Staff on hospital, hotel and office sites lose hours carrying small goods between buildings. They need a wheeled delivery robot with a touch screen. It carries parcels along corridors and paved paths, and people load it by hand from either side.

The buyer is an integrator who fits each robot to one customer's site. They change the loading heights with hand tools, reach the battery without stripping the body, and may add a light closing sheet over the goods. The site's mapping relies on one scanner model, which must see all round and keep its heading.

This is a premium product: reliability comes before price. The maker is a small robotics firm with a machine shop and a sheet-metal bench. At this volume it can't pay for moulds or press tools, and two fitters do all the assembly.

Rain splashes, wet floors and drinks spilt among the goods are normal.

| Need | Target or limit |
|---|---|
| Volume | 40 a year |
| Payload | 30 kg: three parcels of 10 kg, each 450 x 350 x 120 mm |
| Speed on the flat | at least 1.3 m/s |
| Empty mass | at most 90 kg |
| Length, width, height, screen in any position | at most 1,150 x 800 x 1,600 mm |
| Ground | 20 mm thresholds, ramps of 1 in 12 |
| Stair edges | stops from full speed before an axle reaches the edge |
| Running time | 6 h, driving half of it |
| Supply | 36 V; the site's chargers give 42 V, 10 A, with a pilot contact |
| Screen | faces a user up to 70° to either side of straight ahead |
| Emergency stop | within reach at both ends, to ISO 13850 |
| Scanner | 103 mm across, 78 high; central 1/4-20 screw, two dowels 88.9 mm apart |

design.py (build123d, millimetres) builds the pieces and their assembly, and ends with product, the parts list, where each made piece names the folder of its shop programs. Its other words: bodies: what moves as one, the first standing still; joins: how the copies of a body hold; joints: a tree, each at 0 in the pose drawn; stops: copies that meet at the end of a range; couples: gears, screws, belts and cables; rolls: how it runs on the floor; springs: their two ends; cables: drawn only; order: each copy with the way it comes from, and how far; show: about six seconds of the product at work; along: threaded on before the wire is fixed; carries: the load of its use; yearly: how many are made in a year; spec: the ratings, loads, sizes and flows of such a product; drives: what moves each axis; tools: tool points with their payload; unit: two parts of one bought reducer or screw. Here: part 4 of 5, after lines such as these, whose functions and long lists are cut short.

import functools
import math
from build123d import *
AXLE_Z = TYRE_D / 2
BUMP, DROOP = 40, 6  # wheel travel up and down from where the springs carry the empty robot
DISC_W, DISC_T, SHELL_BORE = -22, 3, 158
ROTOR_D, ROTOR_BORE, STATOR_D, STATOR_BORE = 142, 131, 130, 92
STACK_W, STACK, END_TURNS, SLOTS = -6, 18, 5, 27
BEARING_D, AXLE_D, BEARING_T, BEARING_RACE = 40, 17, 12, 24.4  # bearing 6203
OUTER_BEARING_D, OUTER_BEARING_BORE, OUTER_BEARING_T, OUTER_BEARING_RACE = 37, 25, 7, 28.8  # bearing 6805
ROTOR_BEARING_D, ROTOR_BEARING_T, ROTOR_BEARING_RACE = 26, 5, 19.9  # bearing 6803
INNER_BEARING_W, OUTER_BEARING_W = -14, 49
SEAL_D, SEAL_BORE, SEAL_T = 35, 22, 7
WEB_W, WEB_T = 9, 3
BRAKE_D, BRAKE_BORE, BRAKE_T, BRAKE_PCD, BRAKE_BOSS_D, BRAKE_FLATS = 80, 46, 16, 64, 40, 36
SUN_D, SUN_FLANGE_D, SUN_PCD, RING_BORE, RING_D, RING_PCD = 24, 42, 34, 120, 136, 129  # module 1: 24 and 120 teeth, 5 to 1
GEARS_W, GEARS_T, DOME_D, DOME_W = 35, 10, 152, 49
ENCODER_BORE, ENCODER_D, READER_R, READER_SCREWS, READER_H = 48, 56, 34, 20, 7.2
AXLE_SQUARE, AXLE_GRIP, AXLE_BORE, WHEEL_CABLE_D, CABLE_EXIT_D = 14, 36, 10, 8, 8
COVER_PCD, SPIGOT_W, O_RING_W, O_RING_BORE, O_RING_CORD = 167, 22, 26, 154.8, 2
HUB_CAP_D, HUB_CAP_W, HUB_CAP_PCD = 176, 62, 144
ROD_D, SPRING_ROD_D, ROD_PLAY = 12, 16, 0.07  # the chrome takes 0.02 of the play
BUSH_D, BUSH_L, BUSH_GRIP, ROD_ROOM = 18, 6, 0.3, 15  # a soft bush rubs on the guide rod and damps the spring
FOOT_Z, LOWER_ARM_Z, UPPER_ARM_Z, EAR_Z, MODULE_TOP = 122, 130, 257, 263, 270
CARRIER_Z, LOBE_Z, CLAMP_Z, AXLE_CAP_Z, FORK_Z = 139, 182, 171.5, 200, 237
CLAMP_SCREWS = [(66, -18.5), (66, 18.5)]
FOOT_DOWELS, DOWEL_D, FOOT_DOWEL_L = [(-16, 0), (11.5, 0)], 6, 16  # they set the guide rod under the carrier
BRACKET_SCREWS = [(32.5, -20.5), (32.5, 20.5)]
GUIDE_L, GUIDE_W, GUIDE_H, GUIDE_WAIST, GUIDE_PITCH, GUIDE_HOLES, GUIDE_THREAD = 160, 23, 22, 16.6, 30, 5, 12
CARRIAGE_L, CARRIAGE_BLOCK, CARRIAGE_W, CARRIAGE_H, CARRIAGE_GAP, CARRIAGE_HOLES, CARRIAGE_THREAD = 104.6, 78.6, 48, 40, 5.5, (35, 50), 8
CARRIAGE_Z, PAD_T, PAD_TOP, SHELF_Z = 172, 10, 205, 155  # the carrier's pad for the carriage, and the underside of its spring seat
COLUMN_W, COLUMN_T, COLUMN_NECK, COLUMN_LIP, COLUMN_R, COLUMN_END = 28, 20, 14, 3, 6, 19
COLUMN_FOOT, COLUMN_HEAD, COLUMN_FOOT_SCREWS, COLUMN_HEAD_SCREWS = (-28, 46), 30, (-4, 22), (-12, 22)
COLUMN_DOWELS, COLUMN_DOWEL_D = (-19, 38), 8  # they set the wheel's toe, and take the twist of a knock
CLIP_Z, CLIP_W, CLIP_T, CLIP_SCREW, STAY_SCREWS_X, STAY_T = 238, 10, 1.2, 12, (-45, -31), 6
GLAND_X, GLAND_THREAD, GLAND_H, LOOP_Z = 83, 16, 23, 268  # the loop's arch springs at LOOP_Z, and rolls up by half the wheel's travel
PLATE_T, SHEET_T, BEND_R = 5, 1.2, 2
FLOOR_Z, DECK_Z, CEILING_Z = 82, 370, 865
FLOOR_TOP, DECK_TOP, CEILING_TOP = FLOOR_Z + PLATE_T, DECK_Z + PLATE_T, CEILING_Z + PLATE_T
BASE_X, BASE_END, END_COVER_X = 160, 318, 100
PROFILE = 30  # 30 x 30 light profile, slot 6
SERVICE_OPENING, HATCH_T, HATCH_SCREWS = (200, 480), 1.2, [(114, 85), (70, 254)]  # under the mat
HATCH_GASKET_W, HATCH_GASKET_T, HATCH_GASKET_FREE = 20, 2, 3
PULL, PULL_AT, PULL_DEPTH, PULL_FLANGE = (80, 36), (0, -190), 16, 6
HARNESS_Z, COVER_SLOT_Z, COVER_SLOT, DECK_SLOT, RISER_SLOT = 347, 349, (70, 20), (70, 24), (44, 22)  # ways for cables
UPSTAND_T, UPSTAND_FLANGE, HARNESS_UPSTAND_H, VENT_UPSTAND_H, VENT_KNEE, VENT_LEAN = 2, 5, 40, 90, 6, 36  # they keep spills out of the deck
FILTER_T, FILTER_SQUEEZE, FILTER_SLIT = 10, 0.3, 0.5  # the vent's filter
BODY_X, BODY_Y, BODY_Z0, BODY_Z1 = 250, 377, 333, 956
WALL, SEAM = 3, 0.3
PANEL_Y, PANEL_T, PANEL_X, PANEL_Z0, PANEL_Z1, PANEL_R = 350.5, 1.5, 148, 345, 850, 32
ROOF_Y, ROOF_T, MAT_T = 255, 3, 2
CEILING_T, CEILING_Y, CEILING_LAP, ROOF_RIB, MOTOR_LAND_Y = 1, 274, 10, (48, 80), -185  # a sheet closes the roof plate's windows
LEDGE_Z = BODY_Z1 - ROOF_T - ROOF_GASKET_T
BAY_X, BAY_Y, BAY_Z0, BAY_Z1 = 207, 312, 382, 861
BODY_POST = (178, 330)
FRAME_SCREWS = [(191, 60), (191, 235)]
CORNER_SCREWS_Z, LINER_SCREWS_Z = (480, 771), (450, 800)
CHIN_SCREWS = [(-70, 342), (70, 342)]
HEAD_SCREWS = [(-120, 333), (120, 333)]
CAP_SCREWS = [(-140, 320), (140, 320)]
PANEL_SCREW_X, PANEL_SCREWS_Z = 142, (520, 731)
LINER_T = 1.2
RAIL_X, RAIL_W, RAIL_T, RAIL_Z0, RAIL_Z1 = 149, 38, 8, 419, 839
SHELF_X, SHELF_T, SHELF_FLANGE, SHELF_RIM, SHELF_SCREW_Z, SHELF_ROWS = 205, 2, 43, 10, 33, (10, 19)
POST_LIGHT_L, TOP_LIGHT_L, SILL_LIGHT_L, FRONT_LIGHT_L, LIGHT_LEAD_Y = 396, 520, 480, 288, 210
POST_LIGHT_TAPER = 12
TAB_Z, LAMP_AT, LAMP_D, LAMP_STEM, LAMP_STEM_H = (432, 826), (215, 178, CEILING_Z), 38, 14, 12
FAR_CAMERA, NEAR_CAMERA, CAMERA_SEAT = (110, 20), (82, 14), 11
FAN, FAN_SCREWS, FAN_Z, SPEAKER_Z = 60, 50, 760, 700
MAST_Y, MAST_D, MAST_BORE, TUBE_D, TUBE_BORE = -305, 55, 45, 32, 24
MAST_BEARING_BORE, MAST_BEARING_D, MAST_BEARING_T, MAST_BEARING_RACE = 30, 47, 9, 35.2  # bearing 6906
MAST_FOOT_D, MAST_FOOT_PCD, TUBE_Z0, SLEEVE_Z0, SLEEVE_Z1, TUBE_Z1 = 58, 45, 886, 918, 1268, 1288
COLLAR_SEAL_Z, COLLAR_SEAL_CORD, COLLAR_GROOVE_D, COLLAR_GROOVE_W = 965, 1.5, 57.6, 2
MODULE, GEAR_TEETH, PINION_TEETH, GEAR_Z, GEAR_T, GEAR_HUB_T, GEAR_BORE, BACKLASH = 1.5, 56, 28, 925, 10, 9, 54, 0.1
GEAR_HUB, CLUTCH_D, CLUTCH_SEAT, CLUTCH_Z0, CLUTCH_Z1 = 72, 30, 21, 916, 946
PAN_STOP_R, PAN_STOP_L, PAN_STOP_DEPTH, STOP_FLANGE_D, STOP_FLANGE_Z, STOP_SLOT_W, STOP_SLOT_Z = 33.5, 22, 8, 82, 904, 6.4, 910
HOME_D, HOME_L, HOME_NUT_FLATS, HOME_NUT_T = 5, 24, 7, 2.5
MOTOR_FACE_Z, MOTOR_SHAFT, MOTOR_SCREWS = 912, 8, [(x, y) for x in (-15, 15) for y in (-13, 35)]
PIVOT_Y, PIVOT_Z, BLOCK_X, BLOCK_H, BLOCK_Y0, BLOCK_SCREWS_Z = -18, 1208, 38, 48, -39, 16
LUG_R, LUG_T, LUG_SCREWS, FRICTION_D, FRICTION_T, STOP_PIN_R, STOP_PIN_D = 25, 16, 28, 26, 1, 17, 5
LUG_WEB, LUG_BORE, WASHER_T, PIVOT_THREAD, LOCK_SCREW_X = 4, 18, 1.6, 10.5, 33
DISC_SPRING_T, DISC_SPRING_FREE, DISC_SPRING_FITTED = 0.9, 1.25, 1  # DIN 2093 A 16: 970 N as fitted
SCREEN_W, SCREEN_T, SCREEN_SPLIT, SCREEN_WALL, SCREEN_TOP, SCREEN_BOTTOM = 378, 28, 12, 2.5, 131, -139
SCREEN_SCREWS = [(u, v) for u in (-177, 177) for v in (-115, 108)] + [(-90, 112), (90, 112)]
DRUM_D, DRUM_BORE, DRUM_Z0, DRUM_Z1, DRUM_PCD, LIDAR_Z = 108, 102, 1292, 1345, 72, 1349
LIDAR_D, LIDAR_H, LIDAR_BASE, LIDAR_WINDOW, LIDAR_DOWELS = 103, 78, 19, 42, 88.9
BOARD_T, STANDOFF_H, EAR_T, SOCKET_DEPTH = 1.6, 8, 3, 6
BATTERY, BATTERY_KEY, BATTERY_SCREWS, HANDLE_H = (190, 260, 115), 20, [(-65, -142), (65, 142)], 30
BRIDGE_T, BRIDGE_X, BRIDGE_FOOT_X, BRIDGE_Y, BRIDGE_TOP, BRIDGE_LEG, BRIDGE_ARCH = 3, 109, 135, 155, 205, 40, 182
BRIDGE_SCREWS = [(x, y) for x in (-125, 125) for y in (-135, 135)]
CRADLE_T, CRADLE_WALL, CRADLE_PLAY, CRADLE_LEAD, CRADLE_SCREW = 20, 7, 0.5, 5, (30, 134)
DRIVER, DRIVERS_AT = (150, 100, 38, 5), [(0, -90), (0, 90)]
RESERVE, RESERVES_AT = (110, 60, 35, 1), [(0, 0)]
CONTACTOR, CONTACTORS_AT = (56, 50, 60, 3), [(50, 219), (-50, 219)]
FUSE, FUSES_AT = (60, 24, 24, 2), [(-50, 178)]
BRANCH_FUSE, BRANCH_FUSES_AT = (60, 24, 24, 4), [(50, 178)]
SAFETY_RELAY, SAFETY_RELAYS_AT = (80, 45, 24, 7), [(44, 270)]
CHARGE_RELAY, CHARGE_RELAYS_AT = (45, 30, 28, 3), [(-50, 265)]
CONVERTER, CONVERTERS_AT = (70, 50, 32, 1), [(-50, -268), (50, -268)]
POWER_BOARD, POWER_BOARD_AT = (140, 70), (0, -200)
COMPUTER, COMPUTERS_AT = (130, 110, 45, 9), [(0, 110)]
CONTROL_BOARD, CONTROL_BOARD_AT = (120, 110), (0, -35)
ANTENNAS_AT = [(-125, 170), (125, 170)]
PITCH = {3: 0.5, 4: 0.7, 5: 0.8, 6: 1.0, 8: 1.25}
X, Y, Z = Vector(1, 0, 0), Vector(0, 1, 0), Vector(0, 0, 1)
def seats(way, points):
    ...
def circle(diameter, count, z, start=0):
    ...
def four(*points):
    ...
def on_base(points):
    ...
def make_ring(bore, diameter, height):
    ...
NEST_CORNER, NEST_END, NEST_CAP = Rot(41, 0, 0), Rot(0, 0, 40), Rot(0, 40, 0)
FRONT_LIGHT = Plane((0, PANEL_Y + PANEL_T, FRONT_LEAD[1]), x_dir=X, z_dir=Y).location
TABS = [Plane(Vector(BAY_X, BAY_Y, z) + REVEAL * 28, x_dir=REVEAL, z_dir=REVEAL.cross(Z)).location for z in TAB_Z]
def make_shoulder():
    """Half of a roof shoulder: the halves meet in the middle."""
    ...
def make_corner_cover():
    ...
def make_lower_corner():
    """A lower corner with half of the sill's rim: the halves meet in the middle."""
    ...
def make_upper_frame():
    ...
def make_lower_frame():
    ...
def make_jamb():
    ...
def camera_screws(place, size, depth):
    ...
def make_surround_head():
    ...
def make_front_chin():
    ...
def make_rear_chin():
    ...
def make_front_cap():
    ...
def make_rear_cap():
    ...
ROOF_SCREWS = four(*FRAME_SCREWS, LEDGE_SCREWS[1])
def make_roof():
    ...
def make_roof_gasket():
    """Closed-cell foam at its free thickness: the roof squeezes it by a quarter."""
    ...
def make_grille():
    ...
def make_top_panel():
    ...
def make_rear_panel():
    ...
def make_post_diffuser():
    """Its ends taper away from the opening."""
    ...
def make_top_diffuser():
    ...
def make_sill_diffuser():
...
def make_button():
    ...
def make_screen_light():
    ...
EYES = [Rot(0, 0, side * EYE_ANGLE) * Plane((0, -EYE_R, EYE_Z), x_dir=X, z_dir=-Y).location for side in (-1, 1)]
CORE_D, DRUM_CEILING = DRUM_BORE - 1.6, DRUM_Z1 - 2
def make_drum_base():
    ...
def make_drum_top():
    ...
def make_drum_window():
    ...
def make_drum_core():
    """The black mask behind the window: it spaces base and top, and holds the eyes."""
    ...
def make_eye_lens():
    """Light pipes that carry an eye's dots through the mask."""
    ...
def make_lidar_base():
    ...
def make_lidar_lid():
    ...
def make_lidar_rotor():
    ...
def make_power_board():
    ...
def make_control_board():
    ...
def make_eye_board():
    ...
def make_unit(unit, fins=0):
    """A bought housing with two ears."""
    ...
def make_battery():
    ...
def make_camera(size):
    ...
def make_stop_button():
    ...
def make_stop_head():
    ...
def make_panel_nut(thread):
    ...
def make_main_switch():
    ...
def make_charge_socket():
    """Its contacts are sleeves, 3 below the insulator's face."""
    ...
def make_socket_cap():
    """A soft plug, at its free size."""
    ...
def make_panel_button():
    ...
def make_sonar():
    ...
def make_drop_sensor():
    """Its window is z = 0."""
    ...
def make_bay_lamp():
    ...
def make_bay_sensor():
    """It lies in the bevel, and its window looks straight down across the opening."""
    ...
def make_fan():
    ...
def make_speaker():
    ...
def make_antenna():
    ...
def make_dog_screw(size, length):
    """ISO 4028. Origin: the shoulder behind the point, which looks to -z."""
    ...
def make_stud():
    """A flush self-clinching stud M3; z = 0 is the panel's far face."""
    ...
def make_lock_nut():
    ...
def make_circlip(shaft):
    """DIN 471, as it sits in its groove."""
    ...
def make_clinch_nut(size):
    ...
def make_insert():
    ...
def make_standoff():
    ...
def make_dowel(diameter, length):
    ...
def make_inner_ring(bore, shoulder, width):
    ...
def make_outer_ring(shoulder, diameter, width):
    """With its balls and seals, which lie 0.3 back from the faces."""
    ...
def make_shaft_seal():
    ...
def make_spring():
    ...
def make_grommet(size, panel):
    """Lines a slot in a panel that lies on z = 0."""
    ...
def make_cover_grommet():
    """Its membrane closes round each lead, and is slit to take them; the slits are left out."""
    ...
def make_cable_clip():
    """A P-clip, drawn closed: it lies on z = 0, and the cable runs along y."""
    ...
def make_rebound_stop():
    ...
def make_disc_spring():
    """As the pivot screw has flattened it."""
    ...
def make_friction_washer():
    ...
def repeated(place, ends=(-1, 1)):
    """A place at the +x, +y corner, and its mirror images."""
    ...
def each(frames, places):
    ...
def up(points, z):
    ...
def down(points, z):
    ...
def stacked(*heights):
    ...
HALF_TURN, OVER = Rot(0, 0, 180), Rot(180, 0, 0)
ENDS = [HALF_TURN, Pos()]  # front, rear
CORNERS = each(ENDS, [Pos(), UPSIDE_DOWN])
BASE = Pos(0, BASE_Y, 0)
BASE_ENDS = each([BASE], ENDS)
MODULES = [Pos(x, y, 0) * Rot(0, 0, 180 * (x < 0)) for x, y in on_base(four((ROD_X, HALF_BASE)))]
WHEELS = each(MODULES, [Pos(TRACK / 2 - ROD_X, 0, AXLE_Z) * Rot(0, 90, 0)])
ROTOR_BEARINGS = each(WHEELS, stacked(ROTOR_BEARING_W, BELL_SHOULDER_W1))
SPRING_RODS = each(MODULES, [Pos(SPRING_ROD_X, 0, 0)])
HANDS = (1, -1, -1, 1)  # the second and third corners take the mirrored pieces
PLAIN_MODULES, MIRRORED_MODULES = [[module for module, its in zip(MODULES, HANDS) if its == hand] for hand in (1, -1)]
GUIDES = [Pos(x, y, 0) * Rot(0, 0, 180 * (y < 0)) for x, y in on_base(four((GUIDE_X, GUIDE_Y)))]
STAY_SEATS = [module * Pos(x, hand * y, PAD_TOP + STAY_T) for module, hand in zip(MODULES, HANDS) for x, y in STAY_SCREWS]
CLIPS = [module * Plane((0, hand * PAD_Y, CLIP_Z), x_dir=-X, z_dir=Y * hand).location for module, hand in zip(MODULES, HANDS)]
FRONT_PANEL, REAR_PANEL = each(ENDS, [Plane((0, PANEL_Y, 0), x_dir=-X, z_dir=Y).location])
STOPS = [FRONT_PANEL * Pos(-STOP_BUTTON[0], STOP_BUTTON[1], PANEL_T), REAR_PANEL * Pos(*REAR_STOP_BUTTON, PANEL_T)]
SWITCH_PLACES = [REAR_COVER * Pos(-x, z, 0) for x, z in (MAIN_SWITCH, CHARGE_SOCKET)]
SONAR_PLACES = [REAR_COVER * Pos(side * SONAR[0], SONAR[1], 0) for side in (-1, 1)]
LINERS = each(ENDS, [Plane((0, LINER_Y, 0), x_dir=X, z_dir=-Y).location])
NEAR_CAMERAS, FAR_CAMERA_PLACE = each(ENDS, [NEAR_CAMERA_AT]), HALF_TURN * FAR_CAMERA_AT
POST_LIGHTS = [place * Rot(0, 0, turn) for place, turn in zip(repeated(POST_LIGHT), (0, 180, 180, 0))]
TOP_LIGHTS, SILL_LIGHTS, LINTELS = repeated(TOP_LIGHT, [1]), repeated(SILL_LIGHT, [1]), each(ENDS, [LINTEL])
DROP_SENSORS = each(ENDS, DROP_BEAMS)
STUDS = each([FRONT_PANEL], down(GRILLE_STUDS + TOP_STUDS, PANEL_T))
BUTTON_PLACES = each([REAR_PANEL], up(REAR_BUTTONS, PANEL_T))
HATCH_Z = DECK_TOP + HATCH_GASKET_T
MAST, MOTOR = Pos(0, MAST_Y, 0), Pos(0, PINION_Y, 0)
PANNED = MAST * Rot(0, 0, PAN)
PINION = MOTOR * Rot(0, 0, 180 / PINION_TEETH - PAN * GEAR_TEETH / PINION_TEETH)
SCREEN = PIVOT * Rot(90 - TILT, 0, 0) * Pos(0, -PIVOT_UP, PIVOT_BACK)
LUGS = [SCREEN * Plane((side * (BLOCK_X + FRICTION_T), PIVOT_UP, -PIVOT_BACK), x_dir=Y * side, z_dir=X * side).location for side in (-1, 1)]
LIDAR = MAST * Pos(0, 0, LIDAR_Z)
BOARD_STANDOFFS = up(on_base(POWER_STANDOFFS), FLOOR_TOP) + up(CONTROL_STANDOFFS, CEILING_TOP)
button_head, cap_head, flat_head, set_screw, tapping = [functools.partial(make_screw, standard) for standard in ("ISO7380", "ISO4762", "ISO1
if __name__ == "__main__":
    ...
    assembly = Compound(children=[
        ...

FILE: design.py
        *(up(on_base(four(*COLUMN_DECK_SCREWS, SPRING_ROD_AT)), DECK_TOP) * flat_head(6, 16)),  # Deck screw
        Pos(*HARNESS_HOLE, DECK_TOP) * make_harness_upstand(),  # Harness upstand-1
        Pos(*VENT_HOLE, DECK_TOP) * make_vent_upstand(),  # Vent upstand-1
        Pos(*VENT_HOLE, DECK_TOP) * Pos(0, VENT_LEAN, VENT_UPSTAND_H - FILTER_T) * make_vent_filter(),  # Vent filter-1
        BASE_ENDS[0] * Plane((0, BASE_END, COVER_SLOT_Z), x_dir=X, z_dir=-Y).location * make_cover_grommet(),  # Cover grommet-1

        *(MODULES * make_module_foot()),  # Module foot
        *(each(MODULES, up(FOOT_DOWELS, FLOOR_Z)) * make_dowel(DOWEL_D, FOOT_DOWEL_L)),  # Foot dowel
        *(MODULES * make_module_bracket()),  # Module bracket
        *(each(MODULES, down(BRACKET_SCREWS, FOOT_Z)) * flat_head(5, 20)),  # Bracket screw
        *(each(MODULES, stacked(FLOOR_TOP)) * make_guide_rod()),  # Guide rod
        *(each(MODULES, [Pos(0, 0, MODULE_TOP)]) * cap_head(5, 16)),  # Upper rod screw
        *(each(MODULES, [Pos(0, 0, FLOOR_Z) * OVER]) * button_head(5, 16)),  # Lower rod screw
        *(each(SPRING_RODS, stacked(FLOOR_TOP)) * make_spring_rod()),  # Spring rod
        *(each(SPRING_RODS, stacked(SPRING_SEAT_Z)) * make_spring()),  # Spring
        *(each(SPRING_RODS, stacked(LOWER_ARM_Z)) * make_rebound_stop()),  # Rebound stop
        *(each(SPRING_RODS, stacked(SLIDE_TOP + BUMP)) * make_bump_stop()),  # Bump stop
        *(SPRING_RODS * make_spring_collar()),  # Spring collar
        *(each(SPRING_RODS, stacked(SPRING_CLIP_Z)) * make_circlip(SPRING_ROD_D)),  # Spring circlip
        *(GUIDES * make_guide_column()),  # Guide column
        *(each(GUIDES, [Pos(0, y, FLOOR_Z) for y in COLUMN_DOWELS]) * make_dowel(COLUMN_DOWEL_D, FOOT_DOWEL_L)),  # Column dowel
        *(each(GUIDES, down([(0, y) for y in COLUMN_FOOT_SCREWS], FLOOR_Z)) * button_head(6, 16)),  # Column screw
        *(GUIDES * make_guide_rail()),  # Guide rail
        *(GUIDES * make_guide_carriage()),  # Guide carriage
        *(each(GUIDES, seats(-Y, [(0, -COLUMN_T, z) for z in GUIDE_SCREWS_Z])) * cap_head(6, 30)),  # Guide rail screw
        *(each(GUIDES, seats(Y, [(x, CARRIAGE_H + PAD_T, z) for x, z in CARRIAGE_SCREWS])) * cap_head(6, 16)),  # Carriage screw
        *(PLAIN_MODULES * make_carrier()),  # Carrier
        *(MIRRORED_MODULES * make_mirrored_carrier()),  # Mirrored carrier
        *(PLAIN_MODULES * make_cable_stay()),  # Cable stay
        *(MIRRORED_MODULES * make_mirrored_cable_stay()),  # Mirrored cable stay
        *(STAY_SEATS * cap_head(4, 16)),  # Stay screw
        *(CLIPS * make_cable_clip()),  # Cable clip
        *(each(CLIPS, [Pos(CLIP_SCREW, 0, 2 * CLIP_T)]) * tapping(4.2, 13)),  # Clip screw
        *(SPRING_RODS * make_slide_sleeve()),  # Slide sleeve
        *(each(MODULES, stacked(LOBE_Z - BUSH_L)) * make_guide_bush()),  # Guide bush
        *(MODULES * make_axle_cap()),  # Axle cap
        *(each(MODULES, up(CLAMP_SCREWS, AXLE_Z + AXLE_SQUARE / 2 + 8)) * cap_head(6, 20)),  # Axle clamp screw

        *(WHEELS * make_axle()),  # Axle
        *(WHEELS * make_axle_key()),  # Axle key
        *(each(WHEELS, seats(Y, [(0, SEAL_BORE / 2, CABLE_EXIT_W)])) * make_cable_bush()),  # Cable bush
        *(each(WHEELS, stacked(AXLE_W0)) * make_cable_seal()),  # Cable seal
        *(WHEELS * make_axle_spacer()),  # Axle spacer
        *(WHEELS * make_stator_hub()),  # Stator hub
        *(WHEELS * make_stator()),  # Stator
        *(each(WHEELS, [Pos(0, 0, STACK_W + STACK), Pos(0, 0, STACK_W) * OVER]) * make_windings()),  # Windings
        *(WHEELS * make_brake_body()),  # Brake body
        *(WHEELS * make_brake_hub()),  # Brake hub
        *(each(WHEELS, seats(-Z, circle(BRAKE_PCD, 3, WEB_W, 60))) * cap_head(4, 10)),  # Brake screw
        *(WHEELS * make_encoder_reader()),  # Encoder reader
        *(each(WHEELS, down(READER_AT, WEB_W - READER_H)) * button_head(3, 10)),  # Reader screw
        *(each(WHEELS, stacked(SHOULDER_W - 6)) * make_ring(ENCODER_BORE + 0.04, ENCODER_D, 6)),  # Encoder ring
        *(each(WHEELS, stacked(INNER_BEARING_W)) * make_inner_ring(AXLE_D, BEARING_RACE, BEARING_T)),  # Wheel bearing inner ring
        *(each(WHEELS, stacked(INNER_BEARING_W)) * make_outer_ring(BEARING_RACE, BEARING_D, BEARING_T)),  # Wheel bearing outer ring
        *(each(WHEELS, stacked(OUTER_BEARING_W)) * make_inner_ring(OUTER_BEARING_BORE, OUTER_BEARING_RACE, OUTER_BEARING_T)),  # Cover bearing inner ring
        *(each(WHEELS, stacked(OUTER_BEARING_W)) * make_outer_ring(OUTER_BEARING_RACE, OUTER_BEARING_D, OUTER_BEARING_T)),  # Cover bearing outer ring
        *(each(WHEELS, stacked(DISC_W + 0.5)) * make_shaft_seal()),  # Shaft seal
        *(WHEELS * make_hub_shell()),  # Hub shell
        *(WHEELS * make_rotor_bell()),  # Rotor bell
        *(each(WHEELS, stacked(STACK_W)) * make_ring(ROTOR_BORE, ROTOR_D - 0.06, STACK)),  # Rotor
        *(ROTOR_BEARINGS * make_inner_ring(AXLE_D, ROTOR_BEARING_RACE, ROTOR_BEARING_T)),  # Rotor bearing inner ring
        *(ROTOR_BEARINGS * make_outer_ring(ROTOR_BEARING_RACE, ROTOR_BEARING_D, ROTOR_BEARING_T)),  # Rotor bearing outer ring
        *(each(WHEELS, stacked(CIRCLIP_W)) * make_circlip(AXLE_D)),  # Rotor circlip
        *(WHEELS * make_sun_gear()),  # Sun gear
        *(each(WHEELS, seats(Z, circle(SUN_PCD, 3, SUN_FLANGE_W))) * flat_head(3, 8)),  # Sun screw
        *(WHEELS * make_planet_spider()),  # Planet spider
        *(WHEELS * make_ring_gear()),  # Ring gear
        *(each(WHEELS, seats(Z, circle(RING_PCD, 6, DOME_W, 30))) * flat_head(3, 12)),  # Ring screw
        *(WHEELS * make_tyre()),  # Tyre
        *(WHEELS * make_hub_cover()),  # Hub cover
        *(each(WHEELS, stacked(O_RING_W)) * make_o_ring(O_RING_BORE, O_RING_CORD)),  # O-ring
        *(each(WHEELS, seats(Z, circle(COVER_PCD, 6, COVER_W, 30))) * flat_head(4, 12)),  # Hub cover screw
        *(WHEELS * make_hub_cap()),  # Hub cap
        *(each(WHEELS, seats(Z, circle(HUB_CAP_PCD, 3, CAP_SCREW_W))) * cap_head(4, 10)),  # Hub cap screw

        BASE * Pos(0, 0, BRIDGE_TOP) * make_battery_cradle(),  # Battery cradle-1
        *(down(on_base(four(CRADLE_SCREW)), BRIDGE_TOP - BRIDGE_T) * tapping(2.9, 9.5)),  # Cradle screw
        BASE * Pos(0, 0, BRIDGE_TOP) * make_battery(),  # Battery-1
        *(up(on_base(BATTERY_SCREWS), BRIDGE_TOP + CRADLE_T + 4) * cap_head(5, 30)),  # Battery screw
        BASE * make_battery_bridge(),  # Battery bridge-1
        *(down(on_base(BATTERY_SCREWS), BRIDGE_TOP - BRIDGE_T) * make_clinch_nut(5)),  # Bridge clinch nut
        *(up(on_base(BRIDGE_SCREWS), FLOOR_TOP + BRIDGE_T) * button_head(5, 8)),  # Bridge screw
        *(up(on_base(DRIVERS_AT), FLOOR_TOP) * make_unit(DRIVER, fins=2)),  # Motor driver
        *(up(on_base(ears(DRIVER, DRIVERS_AT)), FLOOR_TOP + EAR_T) * cap_head(4, 8)),  # Driver screw
        *(up(on_base(CONTACTORS_AT), FLOOR_TOP) * make_unit(CONTACTOR)),  # Contactor
        *(up(on_base(FUSES_AT), FLOOR_TOP) * make_unit(FUSE)),  # Main fuse
        *(up(on_base(BRANCH_FUSES_AT), FLOOR_TOP) * make_unit(BRANCH_FUSE)),  # Branch fuses
        *(up(on_base(SAFETY_RELAYS_AT), FLOOR_TOP) * make_unit(SAFETY_RELAY)),  # Safety relay
        *(up(on_base(CHARGE_RELAYS_AT), FLOOR_TOP) * make_unit(CHARGE_RELAY)),  # Charge relay
        *(up(on_base(RESERVES_AT), FLOOR_TOP) * make_unit(RESERVE)),  # Reserve pack
        *(up(on_base(CONVERTERS_AT[:1]), FLOOR_TOP) * make_unit(CONVERTER, fins=1)),  # Brake and light converter
        *(up(on_base(CONVERTERS_AT[1:]), FLOOR_TOP) * make_unit(CONVERTER, fins=1)),  # Computer converter
        *(up(on_base(UNIT_SCREWS), FLOOR_TOP + EAR_T) * cap_head(4, 8)),  # Unit screw
        BASE * Pos(*POWER_BOARD_AT, FLOOR_TOP + STANDOFF_H) * make_power_board(),  # Power board-1
        Pos(*CONTROL_BOARD_AT, CEILING_TOP + STANDOFF_H) * make_control_board(),  # Control board-1
        *(BOARD_STANDOFFS * make_standoff()),  # Standoff
        *(each(BOARD_STANDOFFS, stacked(STANDOFF_H + BOARD_T)) * button_head(3, 6)),  # Board screw
        SWITCH_PLACES[0] * make_main_switch(),  # Main switch-1
        SWITCH_PLACES[1] * make_charge_socket(),  # Charge socket-1
        SWITCH_PLACES[1] * make_socket_cap(),  # Socket cap-1
        *(each(SWITCH_PLACES, stacked(-SHEET_T - 4)) * make_panel_nut(22)),  # Panel nut
        *(SONAR_PLACES * make_sonar()),  # Sonar
        *(each(SONAR_PLACES, stacked(-SHEET_T - 4)) * make_panel_nut(18)),  # Sonar nut

        *(up(four(BODY_POST), DECK_TOP) * make_body_post()),  # Body post
        *(down(four(BODY_POST), DECK_Z) * button_head(6, 16)),  # Lower post screw
        *(up(four(BODY_POST), CEILING_TOP) * button_head(6, 16)),  # Upper post screw
        Pos(0, 0, CEILING_Z) * make_roof_plate(),  # Roof plate-1
        Pos(0, 0, CEILING_Z - CEILING_T) * make_ceiling(),  # Ceiling-1
        *(up(RISER_HOLES, CEILING_Z) * make_grommet(RISER_SLOT, PLATE_T)),  # Riser grommet
        *(ENDS * make_liner()),  # Liner
        *(each(LINERS, up(LINER_SCREWS, -LINER_T - 3)) * make_slot_nut()),  # Slot nut
        *(each(LINERS, up(LINER_SCREWS, 0)) * button_head(5, 10)),  # Liner screw
        *(each(LINERS, [Pos(-RAIL_X, 0, 0), Pos(RAIL_X, 0, 0)]) * make_rail()),  # Rail
        *(each(LINERS, down(RAIL_SCREWS, -LINER_T)) * button_head(6, 8)),  # Rail screw
        *(stacked(*SHELVES_Z) * make_shelf()),  # Shelf
        *(each(each(stacked(*SHELVES_Z), LINERS), up([(-SHELF_SCREW_X, SHELF_SCREW_Z), (SHELF_SCREW_X, SHELF_SCREW_Z)], RAIL_T + SHELF_T)) * button_head(6, 8)),  # Shelf screw
        Pos(0, 0, HATCH_Z - HATCH_GASKET_FREE) * make_hatch_gasket(),  # Hatch gasket-1
        Pos(0, 0, HATCH_Z) * make_hatch(),  # Hatch-1
        Pos(0, 0, HATCH_Z + HATCH_T) * make_mat(),  # Mat-1
        Pos(*PULL_AT, HATCH_Z + HATCH_T) * make_hatch_pull(),  # Hatch pull-1
        *(up(four(*HATCH_SCREWS), HATCH_Z + HATCH_T) * button_head(4, 8)),  # Hatch screw
        *(ENDS * make_upper_frame()),  # Upper frame
        *(ENDS * make_mirrored_upper_frame()),  # Mirrored upper frame
        *(ENDS * make_lower_frame()),  # Lower frame
        *(ENDS * make_mirrored_lower_frame()),  # Mirrored lower frame
        *(ENDS * make_shoulder()),  # Shoulder
        *(ENDS * make_mirrored_shoulder()),  # Mirrored shoulder
        *(ENDS * make_lower_corner()),  # Lower corner
        *(ENDS * make_mirrored_lower_corner()),  # Mirrored lower corner
        *(down(four(*FRAME_SCREWS), BAY_Z1) * tapping(4.2, 19)),  # Shoulder screw
        *(up(four(*FRAME_SCREWS), BAY_Z0 - 4) * tapping(4.2, 19)),  # Sill screw
        *(each(CORNERS, [NEST_CORNER.inverse()]) * make_corner_cover()),  # Corner cover
        *(CORNERS * make_jamb()),  # Jamb
        *(each(CORNERS, seats(-X, [(BODY_POST[0] - PROFILE / 2 - WALL, BODY_POST[1], z) for z in CORNER_SCREWS_Z])) * tapping(4.2, 45)),  # Corner screw
        *(each(ENDS, [NEST_END.inverse()]) * make_surround_head()),  # Surround head
        *(down(four(HEAD_SCREWS[1]), CEILING_Z) * tapping(4.2, 16)),  # Head screw
        *(DROP_SENSORS * make_drop_sensor()),  # Drop sensor
        HALF_TURN * NEST_END.inverse() * make_front_chin(),  # Front chin-1
        NEST_END.inverse() * make_rear_chin(),  # Rear chin-1
        *(up(four(CHIN_SCREWS[1]), DECK_TOP) * tapping(4.2, 16)),  # Chin screw
        HALF_TURN * NEST_CAP.inverse() * make_front_cap(),  # Front cap-1
        NEST_CAP.inverse() * make_rear_cap(),  # Rear cap-1
        *(down(four(CAP_SCREWS[1]), CEILING_Z) * tapping(4.2, 16)),  # Cap screw
        Pos(0, 0, BODY_Z1 - ROOF_T) * make_roof(),  # Roof-1
        Pos(0, 0, LEDGE_Z) * make_roof_gasket(),  # Roof gasket-1
        *(up(ROOF_SCREWS, LEDGE_Z) * make_insert()),  # Insert
        *(up(ROOF_SCREWS, BODY_Z1) * flat_head(4, 10)),  # Roof screw
        FRONT_PANEL * make_grille(),  # Grille-1
        FRONT_PANEL * make_top_panel(),  # Top panel-1
        *(STUDS * make_stud()),  # Panel stud
        *(each(STUDS, stacked(PANEL_T + WALL)) * make_lock_nut()),  # Stud nut
        REAR_PANEL * make_rear_panel(),  # Rear panel-1
        *(each([REAR_PANEL], up([(side * PANEL_SCREW_X, z) for side in (-1, 1) for z in PANEL_SCREWS_Z], PANEL_T)) * tapping(4.2, 13)),  # Panel screw

        REAR_PANEL * Pos(0, FAN_Z, -15) * make_fan(),  # Fan-1
        *(each([REAR_PANEL * Pos(0, FAN_Z, 0)], up(four((FAN_SCREWS / 2, FAN_SCREWS / 2)), PANEL_T)) * tapping(4.2, 13)),  # Fan screw
        FRONT_PANEL * Pos(0, SPEAKER_Z, 0) * OVER * make_speaker(),  # Speaker-1
        *(STOPS * make_stop_button()),  # Stop button body
        *(STOPS * make_stop_head()),  # Stop button head
        *(each(STOPS, stacked(-PANEL_T - 4)) * make_panel_nut(16)),  # Stop button nut
        BUTTON_PLACES[0] * make_panel_button(),  # Reset button-1
        BUTTON_PLACES[1] * make_panel_button(),  # Release button-1
        *(each(BUTTON_PLACES, stacked(-PANEL_T - 4)) * make_panel_nut(16)),  # Button nut
        *(POST_LIGHTS * make_post_diffuser()),  # Post diffuser
        *(TOP_LIGHTS * make_top_diffuser()),  # Top diffuser
        *(SILL_LIGHTS * make_sill_diffuser()),  # Sill diffuser
        HALF_TURN * FRONT_LIGHT * make_front_diffuser(),  # Front diffuser-1
        *(POST_LIGHTS * make_light_strip(POST_LIGHT_L - 2 * POST_LIGHT_TAPER)),  # Post light
        *(TOP_LIGHTS * make_light_strip(TOP_LIGHT_L)),  # Top light
        *(SILL_LIGHTS * make_light_strip(SILL_LIGHT_L)),  # Sill light
        HALF_TURN * FRONT_LIGHT * make_light_strip(FRONT_LIGHT_L),  # Front light-1
        *([place for tab in TABS for place in repeated(tab, [1])] * make_edge_tab()),  # Edge tab
        *(repeated(Pos(*LAMP_AT)) * make_bay_lamp()),  # Bay lamp
        *(LINTELS * make_bay_sensor()),  # Bay sensor
        *(NEAR_CAMERAS * make_camera(NEAR_CAMERA)),  # Near camera
        FAR_CAMERA_PLACE * make_camera(FAR_CAMERA),  # Far camera-1
        *([seat * OVER for place, size in zip([*NEAR_CAMERAS, FAR_CAMERA_PLACE], (NEAR_CAMERA, NEAR_CAMERA, FAR_CAMERA)) for seat in camera_screws(place, size, CAMERA_SEAT + 2)] * tapping(2.9, 9.5)),  # Camera screw
        *(up(COMPUTERS_AT, CEILING_TOP) * make_unit(COMPUTER, fins=3)),  # Computer
        *(up(ears(COMPUTER, COMPUTERS_AT), CEILING_TOP + EAR_T) * cap_head(4, 8)),  # Computer screw
        *(up(ANTENNAS_AT, CEILING_Z) * make_antenna()),  # Antenna

        MAST * make_mast_foot(),  # Mast foot-1
        *(down(MAST_FOOT_SCREWS, CEILING_Z) * button_head(6, 16)),  # Mast screw
        MAST * make_mast_tube(),  # Mast tube-1
        *(each([MAST], [seats(way, [way * MAST_SEAT + Z * FOOT_SET_Z])[0] for way in FOOT_SET_WAYS]) * make_dog_screw(6, 12)),  # Tube set screw
        MAST * Pos(0, PAN_STOP_R, STOP_SLOT_Z) * make_home_sensor(),  # Home sensor-1
        MAST * Pos(0, PAN_STOP_R, STOP_FLANGE_Z) * make_sensor_nut(),  # Sensor nut-1
        *(each([MAST], stacked(SLEEVE_Z0, SLEEVE_Z1 - MAST_BEARING_T)) * make_inner_ring(MAST_BEARING_BORE, MAST_BEARING_RACE, MAST_BEARING_T)),  # Mast bearing inner ring
        *(each([MAST], stacked(SLEEVE_Z0, SLEEVE_Z1 - MAST_BEARING_T)) * make_outer_ring(MAST_BEARING_RACE, MAST_BEARING_D, MAST_BEARING_T)),  # Mast bearing outer ring
        PANNED * make_mast_sleeve(),  # Mast sleeve-1
        PANNED * seats(Y, [(0, 1 - MAST_D / 2, PIVOT_Z)])[0] * make_ring(LEAD_BUSH_BORE, SCREEN_LEAD_D + 0.04, LEAD_BUSH_L),  # Sleeve bush-1
        MAST * make_mast_collar(),  # Mast collar-1
        MAST * Pos(0, 0, COLLAR_SEAL_Z) * make_o_ring(MAST_D - 0.2, COLLAR_SEAL_CORD),  # Collar seal-1
        PANNED * make_pan_gear(),  # Pan gear-1
        PANNED * seats(X, [(GEAR_SEAT, 0, GEAR_SET_Z)])[0] * make_dog_screw(5, 10),  # Gear set screw-1
        PANNED * Pos(0, PAN_STOP_R, GEAR_Z + PAN_STOP_DEPTH - PAN_STOP_L) * make_dowel(DOWEL_D, PAN_STOP_L),  # Pan stop pin-1
        PINION * make_pinion(),  # Pinion-1
        PINION * make_clutch_hub(),  # Clutch hub-1
        PINION * make_clutch_nut(),  # Clutch nut-1
        PINION * seats(X, [(MOTOR_SHAFT / 2 - 1 + 8, 0, CLUTCH_SET_Z)])[0] * set_screw(4, 8),  # Pinion set screw-1
        MOTOR * make_motor_bridge(),  # Motor bridge-1
        *(up(MOTOR_BRIDGE_AT, CEILING_TOP + BRIDGE_T) * button_head(4, 8)),  # Motor bridge screw
        MOTOR * make_pan_motor(),  # Pan motor-1
        PINION * make_pan_motor_shaft(),  # Pan motor shaft-1
        *(each([MOTOR], up(MOTOR_SCREWS, MOTOR_FACE_Z + BRIDGE_T)) * button_head(4, 8)),  # Motor screw
        PANNED * make_tilt_block(),  # Tilt block-1
        *(each([PANNED], seats(-Y, BLOCK_SCREWS)) * cap_head(5, 12)),  # Block screw
        *(each([PANNED], [seats(X * side, [(side * (BLOCK_X - 8), PIVOT_Y, PIVOT_Z + STOP_PIN_R)])[0] for side in (-1, 1)]) * make_dowel(STOP_PIN_D, 12)),  # Stop pin
        *(each(LUGS, stacked(-FRICTION_T)) * make_friction_washer()),  # Friction washer
        *(LUGS * make_tilt_lug()),  # Tilt lug
        *(each(LUGS, stacked(LUG_WEB)) * make_ring(8.4, 16, WASHER_T)),  # Pivot washer
        *(each(LUGS, stacked(LUG_WEB + WASHER_T)) * make_disc_spring()),  # Disc spring
        *(each(LUGS, stacked(LUG_WEB + WASHER_T + DISC_SPRING_FITTED)) * button_head(8, 16)),  # Pivot screw
        *(each([PANNED], seats(Y, [(side * LOCK_SCREW_X, PIVOT_Y + 4 + 12, PIVOT_Z) for side in (-1, 1)])) * set_screw(5, 12)),  # Lock screw
        *(each(LUGS, stacked(LUG_T)) * make_pivot_cap()),  # Pivot cap
        SCREEN * make_screen_back(),  # Screen back-1
        *(each([SCREEN], up(LUG_SCREWS_AT, 5 - SCREEN_T)) * button_head(5, 12)),  # Lug screw
        SCREEN * make_screen_bezel(),  # Screen bezel-1
        *(each([SCREEN], down(SCREEN_SCREWS, -SCREEN_SPLIT - 6)) * tapping(2.9, 13)),  # Screen screw
        SCREEN * make_display(),  # Display-1
        *(each([SCREEN], up(BUTTONS_AT, 0)) * make_button()),  # Button
        *(each([SCREEN], SCREEN_LIGHTS) * make_screen_light()),  # Screen light
        MAST * make_drum_base(),  # Drum base-1
        MAST * seats(Y, [(0, MAST_SEAT, DRUM_SET_Z)])[0] * make_dog_screw(5, 10),  # Drum set screw-1
        MAST * make_drum_core(),  # Drum core-1
        MAST * Pos(0, 0, DRUM_Z0) * make_drum_window(),  # Drum window-1
        MAST * make_drum_top(),  # Drum top-1
        *(each([MAST], seats(-Z, circle(DRUM_PCD, 3, DRUM_SCREW_Z, 90))) * cap_head(4, 60)),  # Drum screw
        *(each([MAST], EYES) * make_eye_lens()),  # Eye lens
        *(each(each([MAST], EYES), stacked(-BOARD_T)) * make_eye_board()),  # Eye board
        LIDAR * make_lidar_base(),  # Lidar base-1
        LIDAR * Pos(0, 0, LIDAR_BASE) * make_ring(LIDAR_D - 7, LIDAR_D - 1, LIDAR_WINDOW),  # Lidar window-1
        LIDAR * make_lidar_lid(),  # Lidar lid-1
        LIDAR * Pos(0, 0, LIDAR_BASE + 0.1) * make_lidar_rotor(),  # Lidar rotor-1
        MAST * Pos(0, 0, DRUM_CEILING) * OVER * button_head(6.35, 12.7),  # Lidar screw-1
        *(each([MAST], seats(Z, circle(LIDAR_DOWELS, 2, DRUM_CEILING))) * make_dowel(4, 10)),  # Lidar dowel
    ])

# ---------------------------------------------------------------- parts list

BAR, SHEET, STEEL, PA12 = "aluminium 6061-T6", "aluminium 5052-H32", "alloy steel 42CrMo4", "PA12"
PLATE = BAR
BLACK, SILVER, SATIN, GRAPHITE, BLUE, OPAL = "#1d1e21 paint", "#aeb2b8 paint", "aluminium", "#34373c paint", "#17308c paint", "#9fb0ff plastic"
MADE = {  # name: count, material, finish
    "Floor plate": (1, PLATE, BLACK), "Deck": (1, PLATE, BLACK), "Roof plate": (1, PLATE, BLACK),
    "Hatch": (1, SHEET, BLACK), "Hatch gasket": (1, "foam", "black rubber"), "Roof gasket": (1, "foam", "black rubber"),
    "Guide column": (4, "aluminium 7075-T6", "black anodised aluminium"), "Body post": (4, "aluminium 6063-T6", BLACK),
    "Side cover": (2, SHEET, BLACK), "Front cover": (1, SHEET, BLACK), "Rear cover": (1, SHEET, BLACK), "Side grip": (2, PA12, BLUE),
    "Horn cover": (2, PA12, BLACK), "Mirrored horn cover": (2, PA12, BLACK),
    "Module foot": (4, BAR, SATIN), "Module bracket": (4, BAR, SATIN), "Carrier": (2, BAR, SATIN), "Axle cap": (4, BAR, SATIN),
    "Guide rod": (4, STEEL, "chrome"), "Spring rod": (4, "aluminium 7075-T6", "black anodised aluminium"), "Spring": (4, "spring steel", BLACK),
    "Slide sleeve": (4, "aluminium 7075-T6", "black anodised aluminium"), "Spring collar": (4, BAR, SATIN), "Rotor bell": (4, BAR, SATIN),
    "Axle": (4, STEEL, "zinc steel"), "Axle spacer": (4, BAR, "#c0202a paint"), "Stator hub": (4, "aluminium 7075-T6", SATIN),
    "Hub shell": (4, BAR, BLUE), "Hub cover": (4, BAR, BLUE), "Hub cap": (4, PA12, GRAPHITE),
    "Battery bridge": (1, SHEET, SATIN), "Battery cradle": (1, PA12, "grey plastic"),
    "Power board": (1, "FR4", "green plastic"), "Control board": (1, "FR4", "green plastic"), "Eye board": (2, "FR4", "black plastic"),
    "Liner": (2, SHEET, BLACK), "Rail": (4, BAR, SATIN), "Shelf": (2, SHEET, BLACK), "Mat": (1, "rubber", "black rubber"),
    "Upper frame": (2, PA12, BLACK), "Mirrored upper frame": (2, PA12, BLACK), "Lower frame": (2, PA12, BLACK), "Mirrored lower frame": (2, PA12, BLACK),
    "Shoulder": (2, PA12, SILVER), "Mirrored shoulder": (2, PA12, SILVER), "Lower corner": (2, PA12, SILVER), "Mirrored lower corner": (2, PA12, SILVER),
    "Corner cover": (4, PA12, SILVER), "Jamb": (4, PA12, BLACK), "Surround head": (2, PA12, BLACK), "Front chin": (1, PA12, BLACK),
    "Rear chin": (1, PA12, BLACK),
    "Front cap": (1, PA12, BLACK), "Rear cap": (1, PA12, BLACK), "Roof": (1, "ABS", "#1d1e21 plastic"),
    "Grille": (1, SHEET, BLACK), "Top panel": (1, SHEET, BLACK), "Rear panel": (1, SHEET, BLACK), "Edge tab": (4, PA12, BLACK),
    "Post diffuser": (4, "acrylic", OPAL), "Top diffuser": (2, "acrylic", OPAL), "Sill diffuser": (2, "acrylic", OPAL), "Front diffuser": (1, "acrylic", OPAL),
    "Mast foot": (1, BAR, SATIN), "Mast tube": (1, BAR, SATIN), "Mast sleeve": (1, BAR, BLACK), "Mast collar": (1, BAR, GRAPHITE),
    "Pan gear": (1, BAR, SATIN), "Pinion": (1, "brass C360", "brass"), "Motor bridge": (1, SHEET, SATIN),
    "Tilt block": (1, BAR, BLACK), "Tilt lug": (2, BAR, SATIN),
    "Screen bezel": (1, PA12, GRAPHITE), "Screen back": (1, PA12, GRAPHITE),
    "Drum base": (1, BAR, GRAPHITE), "Drum top": (1, BAR, GRAPHITE), "Drum window": (1, "acrylic", "clear"), "Drum core": (1, PA12, BLACK),
    "Eye lens": (2, "resin", "#a8d4ff plastic"),
    "Mirrored carrier": (2, BAR, SATIN), "Cable stay": (2, PA12, BLACK), "Mirrored cable stay": (2, PA12, BLACK),
    "Wheel housing": (2, PA12, BLACK), "Mirrored wheel housing": (2, PA12, BLACK),
    "Vent upstand": (1, PA12, "grey plastic"), "Harness upstand": (1, PA12, BLACK), "Vent filter": (1, "foam", "black rubber"), "Ceiling": (1, "ABS", "#1d1e21 plastic"),
}
STANDARD = {  # name: count, size
    "Floor screw": (12, "ISO7380 M6x16"), "Deck screw": (12, "ISO10642 M6x16"), "Lower post screw": (4, "ISO7380 M6x16"),
    "Upper post screw": (4, "ISO7380 M6x16"),
    "Lower clinch nut": (8, "CLINCH M5"), "Upper clinch nut": (8, "CLINCH M5"), "Lower cover screw": (8, "ISO7380 M5x10"),
    "Upper cover screw": (8, "ISO10642 M5x10"),
    "Lower horn screw": (8, "TAPPING 4.2x16"), "Upper horn screw": (4, "TAPPING 4.2x16"),
    "Bracket screw": (8, "ISO10642 M5x20"), "Upper rod screw": (4, "ISO4762 M5x16"), "Lower rod screw": (4, "ISO7380 M5x16"),
    "Axle clamp screw": (8, "ISO4762 M6x20"), "Foot dowel": (8, "ISO2338 6x16"), "Column dowel": (8, "ISO2338 8x16"), "Column screw": (8, "ISO7380 M6x16"),
    "Guide rail screw": (20, "ISO4762 M6x30"), "Carriage screw": (16, "ISO4762 M6x16"),
    "Stay screw": (8, "ISO4762 M4x16"), "Clip screw": (4, "TAPPING 4.2x13"), "Housing screw": (8, "TAPPING 4.2x16"),
    "Brake screw": (12, "ISO4762 M4x10"), "Reader screw": (8, "ISO7380 M3x10"), "Hub cover screw": (24, "ISO10642 M4x12"),
    "Hub cap screw": (12, "ISO4762 M4x10"), "Sun screw": (12, "ISO10642 M3x8"), "Ring screw": (24, "ISO10642 M3x12"),
    "Wheel bearing inner ring": (4, "BEARING 6203"), "Wheel bearing outer ring": (4, "BEARING 6203"),
    "Cover bearing inner ring": (4, "BEARING 6805"), "Cover bearing outer ring": (4, "BEARING 6805"),
    "Rotor bearing inner ring": (8, "BEARING 6803"), "Rotor bearing outer ring": (8, "BEARING 6803"),
    "Bridge screw": (4, "ISO7380 M5x8"), "Driver screw": (4, "ISO4762 M4x8"), "Unit screw": (18, "ISO4762 M4x8"), "Computer screw": (2, "ISO4762 M4x8"),
    "Board screw": (8, "ISO7380 M3x6"),
    "Bridge clinch nut": (2, "CLINCH M5"), "Battery screw": (2, "ISO4762 M5x30"), "Cradle screw": (4, "TAPPING 2.9x9.5"), "Hatch screw": (8, "ISO7380 M4x8"),
    "Liner screw": (8, "ISO7380 M5x10"), "Rail screw": (8, "ISO7380 M6x8"), "Shelf screw": (8, "ISO7380 M6x8"),
    "Shoulder screw": (8, "TAPPING 4.2x19"), "Sill screw": (8, "TAPPING 4.2x19"), "Corner screw": (8, "TAPPING 4.2x45"), "Head screw": (4, "TAPPING 4.2x16"),
    "Chin screw": (4, "TAPPING 4.2x16"),
    "Cap screw": (4, "TAPPING 4.2x16"), "Panel screw": (4, "TAPPING 4.2x13"), "Fan screw": (4, "TAPPING 4.2x13"), "Camera screw": (6, "TAPPING 2.9x9.5"),
    "Insert": (12, "INSERT M4x6"), "Roof screw": (12, "ISO10642 M4x10"), "Panel stud": (8, "STUD M3x10"), "Stud nut": (8, "ISO10511 M3"),
    "Mast screw": (4, "ISO7380 M6x16"), "Pinion set screw": (1, "ISO4026 M4x8"), "Pan stop pin": (1, "ISO2338 6x22"),
    "Motor bridge screw": (2, "ISO7380 M4x8"), "Motor screw": (4, "ISO7380 M4x8"), "Block screw": (2, "ISO4762 M5x12"), "Stop pin": (2, "ISO2338 5x12"),
    "Pivot washer": (2, "ISO7089 M8"), "Pivot screw": (2, "ISO7380 M8x16"), "Lug screw": (4, "ISO7380 M5x12"), "Screen screw": (6, "TAPPING 2.9x13"),
    "Drum screw": (3, "ISO4762 M4x60"), "Lidar dowel": (2, "ISO2338 4x10"),
}
HUB_MOTOR = "frameless outer-rotor hub motor kit 36 V 250 W, 142 x 18, 5.3 N m rated, 11 peak, Hall sensors and thermistor"
HUB_GEARS = "planetary gear set 5 to 1, module 1, 136 x 10, 60 N m, greased"
LINEAR_GUIDE = "profile rail and carriage 25, long, 160 long, 32.7 kN, 560 N m, rail tapped from behind at half pitch (5 holes, 30 apart), black chromed, double seals"
GLAND = "strain-relief gland M16 for an 8 mm cable, black nylon, IP68, with its locknut"
BRAKE = "flat spring-applied holding brake 3.2 N m, 24 V 11 W, 80 x 16"
ENCODER = "magnetic encoder ring and reader 56, bore 48, 16384 steps"
CLUTCH = "friction slip clutch 30 x 30, bore 8, seat 21, set to 2.5 N m"
MAST_BEARING = "sealed ball bearing 30 x 47 x 9, radial, 7.2 kN"
PAN_MOTOR = "worm gear motor 24 V 30 rpm, 1.8 N m, 58 x 40, shaft 8 mm, with encoder"
STOP_SWITCH = "emergency stop button 16 mm, 40 mm head, twist release, 2 NC"
PUSH_BUTTON = "vandal-proof momentary switch 16 mm, 1 NO, 3 A, IP65"
DOG_SCREW = "set screw with dog point ISO 4028 M{} x {}"
SCANNER = "lidar 16 channels with brushless scan motor, 12 V 8 W, 103 x 78"
BOUGHT = {  # name: count, what, material, finish, grams
    "Tyre": (4, "foam-filled tyre 330 x 84 for a 7 inch rim", "rubber", "black rubber", 1500),
    "Stator": (4, HUB_MOTOR, "laminated silicon steel", "steel", 660), "Windings": (8, HUB_MOTOR, "copper", "copper", 150),
    "Rotor": (4, HUB_MOTOR, "steel ring with neodymium magnets", "nickel", 325),
    "Sun gear": (4, HUB_GEARS, "case-hardening steel 16MnCr5", "steel", 40), "Ring gear": (4, HUB_GEARS, "alloy steel 42CrMo4", "steel", 315),
    "Planet spider": (4, HUB_GEARS, "case-hardening steel 16MnCr5", "steel", 400),
    "Brake body": (4, BRAKE, "mild steel S235", "zinc steel", 370), "Brake hub": (4, BRAKE, "mild steel S235", "blackened steel", 28),
    "Encoder reader": (4, ENCODER, "PA6", "black plastic", 6), "Encoder ring": (4, ENCODER, "stainless steel 430", "steel", 30),
    "Rotor circlip": (4, "shaft circlip DIN 471 17 x 1, groove 16.2 x 1.1", "spring steel", "blackened steel", 0.8),
    "Spring circlip": (4, "shaft circlip DIN 471 16 x 1, groove 15.2 x 1.1", "spring steel", "blackened steel", 0.7),
    "Shaft seal": (4, "rotary shaft seal 22 x 35 x 7, type A, nbr", "rubber", "black rubber", 9),
    "O-ring": (4, "O-ring 155 x 2, NBR 70", "rubber NBR", "black rubber", 2),
    "Axle key": (4, "parallel key DIN 6885 A 6 x 6 x 10", "steel C45", "steel", 2.5), "Cable bush": (4, "cable bush 8 x 6, nylon", "PA6", "black plastic", 0.1),
    "Cable seal": (4, "cable sealing insert 8 x 10.4 x 10, NBR", "rubber NBR", "black rubber", 0.3),
    "Guide rail": (4, LINEAR_GUIDE, "bearing steel", "blackened steel", 514), "Guide carriage": (4, LINEAR_GUIDE, "bearing steel", "blackened steel", 690),
    "Guide bush": (4, "polyurethane bush 12 x 18 x 6, 70 Shore A, self-lubricating", "TPU", "black rubber", 1),
    "Cable gland": (4, GLAND, "PA6", "black plastic", 6.4), "Gland nut": (4, GLAND, "PA6", "black plastic", 1.3),
    "Cable clip": (4, "nylon P-clip 8 mm, 10 wide, M4, black", "PA6", "black plastic", 0.75),
    "Rebound stop": (4, "polyurethane buffer ring 16.5 x 24 x 3", "TPU", "black rubber", 1),
    "Bump stop": (4, "polyurethane buffer ring 16.5 x 23 x 9", "TPU", "black rubber", 2),
    "Battery": (1, "lithium-ion battery 36 V 28 Ah with protection board, thermistor and handle", "ABS", "#24406e plastic", 6400),
    "Reserve pack": (1, "NiMH reserve pack 24 V 0.8 Ah with its own charger and fuse", "ABS", "#24406e plastic", 320),
    "Motor driver": (2, "dual brushless motor driver 36 V, 2 x 25 A, with inrush limiter, enable, encoder and thermistor inputs, brake outputs with a release input, "
                     "a separate 24 V logic supply input, a stored speed limit, and RS-485 with a 100 ms timeout", "aluminium", "aluminium", 450),
    "Contactor": (2, "DC contactor 48 V 100 A, coil 24 V 2 W, with mirror contact", "PA6", "#d8d8d2 plastic", 190),
    "Main fuse": (1, "fuse 58 V 60 A in its holder", "PA6", "black plastic", 45),
    "Branch fuses": (1, "two blade fuses 58 V, 15 A each, in their holder", "PA6", "black plastic", 35),
    "Safety relay": (1, "two-channel safety relay 24 V 2 W with monitored reset and feedback loop", "PA6", "yellow plastic", 110),
    "Charge relay": (1, "DC relay 60 V 20 A, coil 42 V, with a closed mirror contact", "PA6", "black plastic", 50),
    "Brake and light converter": (1, "DC-DC converter 36 V to 24 V, 6 A", "aluminium", "aluminium", 170),
    "Computer converter": (1, "DC-DC converter 36 V to 12 V, 10 A", "aluminium", "aluminium", 170),
    "Computer": (1, "embedded computer 12 V 25 W with Wi-Fi and 5G", "aluminium", "#3a3d42 paint", 800),
    "Antenna": (2, "self-adhesive Wi-Fi and 5G antenna", "ABS", "black plastic", 35),
    "Standoff": (8, "brass board spacer M3 x 8 with a stud of 5", "brass", "brass", 2),
    "Side grommet": (2, "rubber grommet for a 6 mm hole, 6 x 4, 1.2 mm panel", "rubber", "black rubber", 0.2),
    "Cover grommet": (1, "oval rubber membrane grommet for a slot 70 x 20, 1.2 mm panel", "rubber", "black rubber", 3),
    "Riser grommet": (3, "oval rubber grommet for a slot 44 x 22, 5 mm panel", "rubber", "black rubber", 3),
    "Slot nut": (8, "roll-in slot nut M5 with sprung ball, for a groove 6 wide and 9.8 deep", "mild steel", "zinc steel", 6),
    "Drop sensor": (4, "time-of-flight drop sensor 12 x 12, 2 m, 24 V 0.3 W", "PBT", "black plastic", 4),
    "Home sensor": (1, "inductive sensor M5 x 0.5, 1.5 mm, 24 V 0.2 W", "stainless steel 304", "steel", 3),
    "Sensor nut": (1, "thin nut M5 x 0.5, 7 across flats", "stainless steel 304", "steel", 0.45),
    "Sonar": (2, "ultrasonic distance sensor M18, 24 V 0.5 W", "PBT", "black plastic", 15),
    "Main switch": (1, "battery main switch 48 V 100 A, 22 mm", "PA6", "black plastic", 90),
    "Charge socket": (1, "charging socket 42 V 10 A, 22 mm, 4 touch-proof sleeves, one of them a pilot", "PA6", "black plastic", 25),
    "Socket cap": (1, "sealing cap for a 22 mm socket, soft", "TPE", "black rubber", 2),
    "Hatch pull": (1, "closed recessed pull 80 x 36 x 16", "ABS", "black plastic", 18),
    "Reset button": (1, PUSH_BUTTON, "stainless steel 304", "steel", 15), "Release button": (1, PUSH_BUTTON, "stainless steel 304", "steel", 15),
    "Button nut": (2, "panel nut M16 x 1", "PA6", "black plastic", 2),
    "Panel nut": (2, "panel nut M22 x 1", "PA6", "black plastic", 2), "Sonar nut": (2, "panel nut M18 x 1", "PA6", "black plastic", 2),
    "Stop button body": (2, STOP_SWITCH, "PA6", "black plastic", 12), "Stop button head": (2, STOP_SWITCH, "PA6", "#d0281e plastic", 9),
    "Stop button nut": (2, STOP_SWITCH, "PA6", "grey plastic", 2),
    "Fan": (1, "fan 60 x 15, 24 V 1.5 W, with finger guard", "PBT", "black plastic", 30),
    "Speaker": (1, "loudspeaker 66 mm, 8 ohm 3 W", "steel", "black paint", 75),
    "Post light": (4, "LED strip 24 V 2 W, 356 long", "polyimide", "#6f8cff plastic", 8),
    "Top light": (2, "LED strip 24 V 2.5 W, 504 long", "polyimide", "#6f8cff plastic", 11),
    "Sill light": (2, "LED strip 24 V 2.3 W, 464 long", "polyimide", "#6f8cff plastic", 10),
    "Front light": (1, "LED strip 24 V 1.4 W, 272 long", "polyimide", "#6f8cff plastic", 6),
    "Screen light": (2, "LED light bar 12 V 0.5 W, 158 x 8", "PC", "#4a66ff plastic", 4),
    "Bay lamp": (4, "LED lamp 24 V 0.5 W, 38 mm", "PC", "#3554e8 plastic", 8),
    "Bay sensor": (2, "time-of-flight sensor for hands and goods in the opening, 24 V 0.3 W", "ABS", "black plastic", 8),
    "Near camera": (2, "stereo depth camera USB 5 V 1.5 W, 82 wide", "aluminium", "#0c0c0e paint", 50),
    "Far camera": (1, "stereo depth camera USB 5 V 2 W, 110 wide", "aluminium", "#0c0c0e paint", 90),
    "Mast bearing inner ring": (2, MAST_BEARING, "bearing steel", "steel", 17), "Mast bearing outer ring": (2, MAST_BEARING, "bearing steel", "steel", 28),
    "Pan motor": (1, PAN_MOTOR, "zinc alloy", "zinc alloy", 400), "Pan motor shaft": (1, PAN_MOTOR, "steel", "steel", 19),
    "Clutch hub": (1, CLUTCH, "steel", "blackened steel", 85), "Clutch nut": (1, CLUTCH, "steel", "blackened steel", 22),
    "Tube set screw": (2, DOG_SCREW.format(6, 12), "steel", "blackened steel", 1.7), "Gear set screw": (1, DOG_SCREW.format(5, 10), "steel", "blackened steel", 1),
    "Drum set screw": (1, DOG_SCREW.format(5, 10), "steel", "blackened steel", 1),
    "Sleeve bush": (1, "cable bush 14 x 6, nylon", "PA6", "black plastic", 0.4),
    "Collar seal": (1, "O-ring 55 x 1.5, NBR 70", "rubber NBR", "black rubber", 0.4),
    "Friction washer": (2, "friction washer 8.4 x 26 x 1", "phenolic laminate", "#3a3028 plastic", 1),
    "Disc spring": (2, "disc spring DIN 2093 A, 16 x 8.2 x 0.9, 1010 N", "spring steel 51CrV4", "blackened steel", 1.05),
    "Lock screw": (2, "set screw M5 x 12 with a brass tip", "steel", "blackened steel", 1.4),
    "Pivot cap": (2, "ribbed plug for an 18 mm hole, flush, soft", "TPE", "#c9ccd0 plastic", 0.5),
    "Display": (1, "touch display 14 inch with controller, USB-C, 12 V 7 W", "glass", "#0a0b0d paint", 520),
    "Button": (5, "push button 17 mm, flush", "PC", "#2b2e33 plastic", 4),
    "Lidar base": (1, SCANNER, "aluminium", "aluminium", 330), "Lidar window": (1, SCANNER, "PC", "#0a0b10 plastic", 35),
    "Lidar lid": (1, SCANNER, "aluminium", "aluminium", 125), "Lidar rotor": (1, SCANNER, "aluminium", "black paint", 340),
    "Lidar screw": (1, "button head screw 1/4-20 x 1/2", "steel", "zinc steel", 4),
}


def thread(size, start, end, at=(0, 0), male=False, pitch=None):
    return {"male": male, "d": size, "pitch": pitch or PITCH[size], "from": [*at, start], "to": [*at, end]}


THREADS = {
    "Brake body": [thread(4, BRAKE_W, BRAKE_W + 8, (x, y)) for x, y, _ in circle(BRAKE_PCD, 3, 0, 60)],
    "Guide rail": [{"male": False, "d": 6, "pitch": PITCH[6], "from": [0, 0, z], "to": [0, GUIDE_THREAD, z]} for z in GUIDE_SCREWS_Z],
    "Guide carriage": [{"male": False, "d": 6, "pitch": PITCH[6], "from": [x, CARRIAGE_H, z], "to": [x, CARRIAGE_H - CARRIAGE_THREAD, z]} for x, z in CARRIAGE_SCREWS],
    "Cable gland": [thread(GLAND_THREAD, 0, -7, male=True, pitch=1.5)], "Gland nut": [thread(GLAND_THREAD, 0, 5, pitch=1.5)],
    "Standoff": [thread(3, 0, -PLATE_T, male=True), thread(3, STANDOFF_H, STANDOFF_H - 6)],
    "Ring gear": [thread(3, RING_W, RING_W - 9, (x, y)) for x, y, _ in circle(RING_PCD, 6, 0, 30)],
    "Tube set screw": [thread(6, 9, 0, male=True)], "Gear set screw": [thread(5, 7.5, 0, male=True)], "Drum set screw": [thread(5, 7.5, 0, male=True)],
    "Clutch hub": [thread(20, CLUTCH_Z1, GEAR_Z + GEAR_T, male=True, pitch=1),
                   {"male": False, "d": 4, "pitch": PITCH[4], "from": [CLUTCH_D / 2, 0, CLUTCH_SET_Z], "to": [MOTOR_SHAFT / 2, 0, CLUTCH_SET_Z]}],
    "Clutch nut": [thread(20, GEAR_Z + GEAR_T + 10, GEAR_Z + GEAR_T + 5, pitch=1)],
    "Reset button": [thread(16, -0.5, -15, male=True, pitch=1)], "Release button": [thread(16, -0.5, -15, male=True, pitch=1)],
    "Button nut": [thread(16, 4, 0, pitch=1)],
    "Slot nut": [thread(5, 0.9, -5)], "Lock screw": [thread(5, 0, -10, male=True)],
    "Home sensor": [thread(HOME_D, 0, -HOME_L, male=True, pitch=0.5)], "Sensor nut": [thread(HOME_D, 0, -HOME_NUT_T, pitch=0.5)],
    "Sonar": [thread(18, -0.5, -12, male=True, pitch=1)], "Sonar nut": [thread(18, 4, 0, pitch=1)],
    "Main switch": [thread(22, -0.5, -12, male=True, pitch=1)], "Charge socket": [thread(22, -0.5, -12, male=True, pitch=1)],
    "Panel nut": [thread(22, 4, 0, pitch=1)],
    "Stop button body": [thread(16, -0.5, -10, male=True, pitch=1)], "Stop button nut": [thread(16, 4, 0, pitch=1)],
    "Pan motor": [thread(4, MOTOR_FACE_Z, MOTOR_FACE_Z - 7, at) for at in MOTOR_SCREWS],
    "Lidar base": [thread(6.35, 0, 9, pitch=1.27)], "Lidar screw": [thread(6.35, 0, -12.7, male=True, pitch=1.27)],
}
PIECES = {name: {"folder": name.lower().replace(" ", "_"), "material": material, "finish": finish} for name, (_, material, finish) in MADE.items()}
PIECES |= {name: {"bought": size} for name, (_, size) in STANDARD.items()}
PIECES |= {name: {"bought": what, "material": material, "finish": finish, "grams": grams} for name, (_, what, material, finish, grams) in BOUGHT.items()}
for name, threads in THREADS.items():
    PIECES[name]["threads"] = threads
for name in ("Side grommet", "Cover grommet", "Riser grommet", "Cable clip", "Rotor circlip", "Spring circlip"):
    PIECES[name]["flexible"] = True
COUNT = {name: entry[0] for name, entry in (MADE | STANDARD | BOUGHT).items()}


def share(batch, batches, *names):
    """The copies that belong to one corner, end or side."""
    return [f"{name}-{k + 1}" for name in names for k in range(batch * COUNT[name] // batches, (batch + 1) * COUNT[name] // batches)]


def every(*names):
    return share(0, 1, *names)


def handed(corner, *names):
    """A corner's copies of pieces that come in two hands."""
    return [f"{name if HANDS[corner] > 0 else 'Mirrored ' + name.lower()}-{corner // 2 + 1}" for name in names]
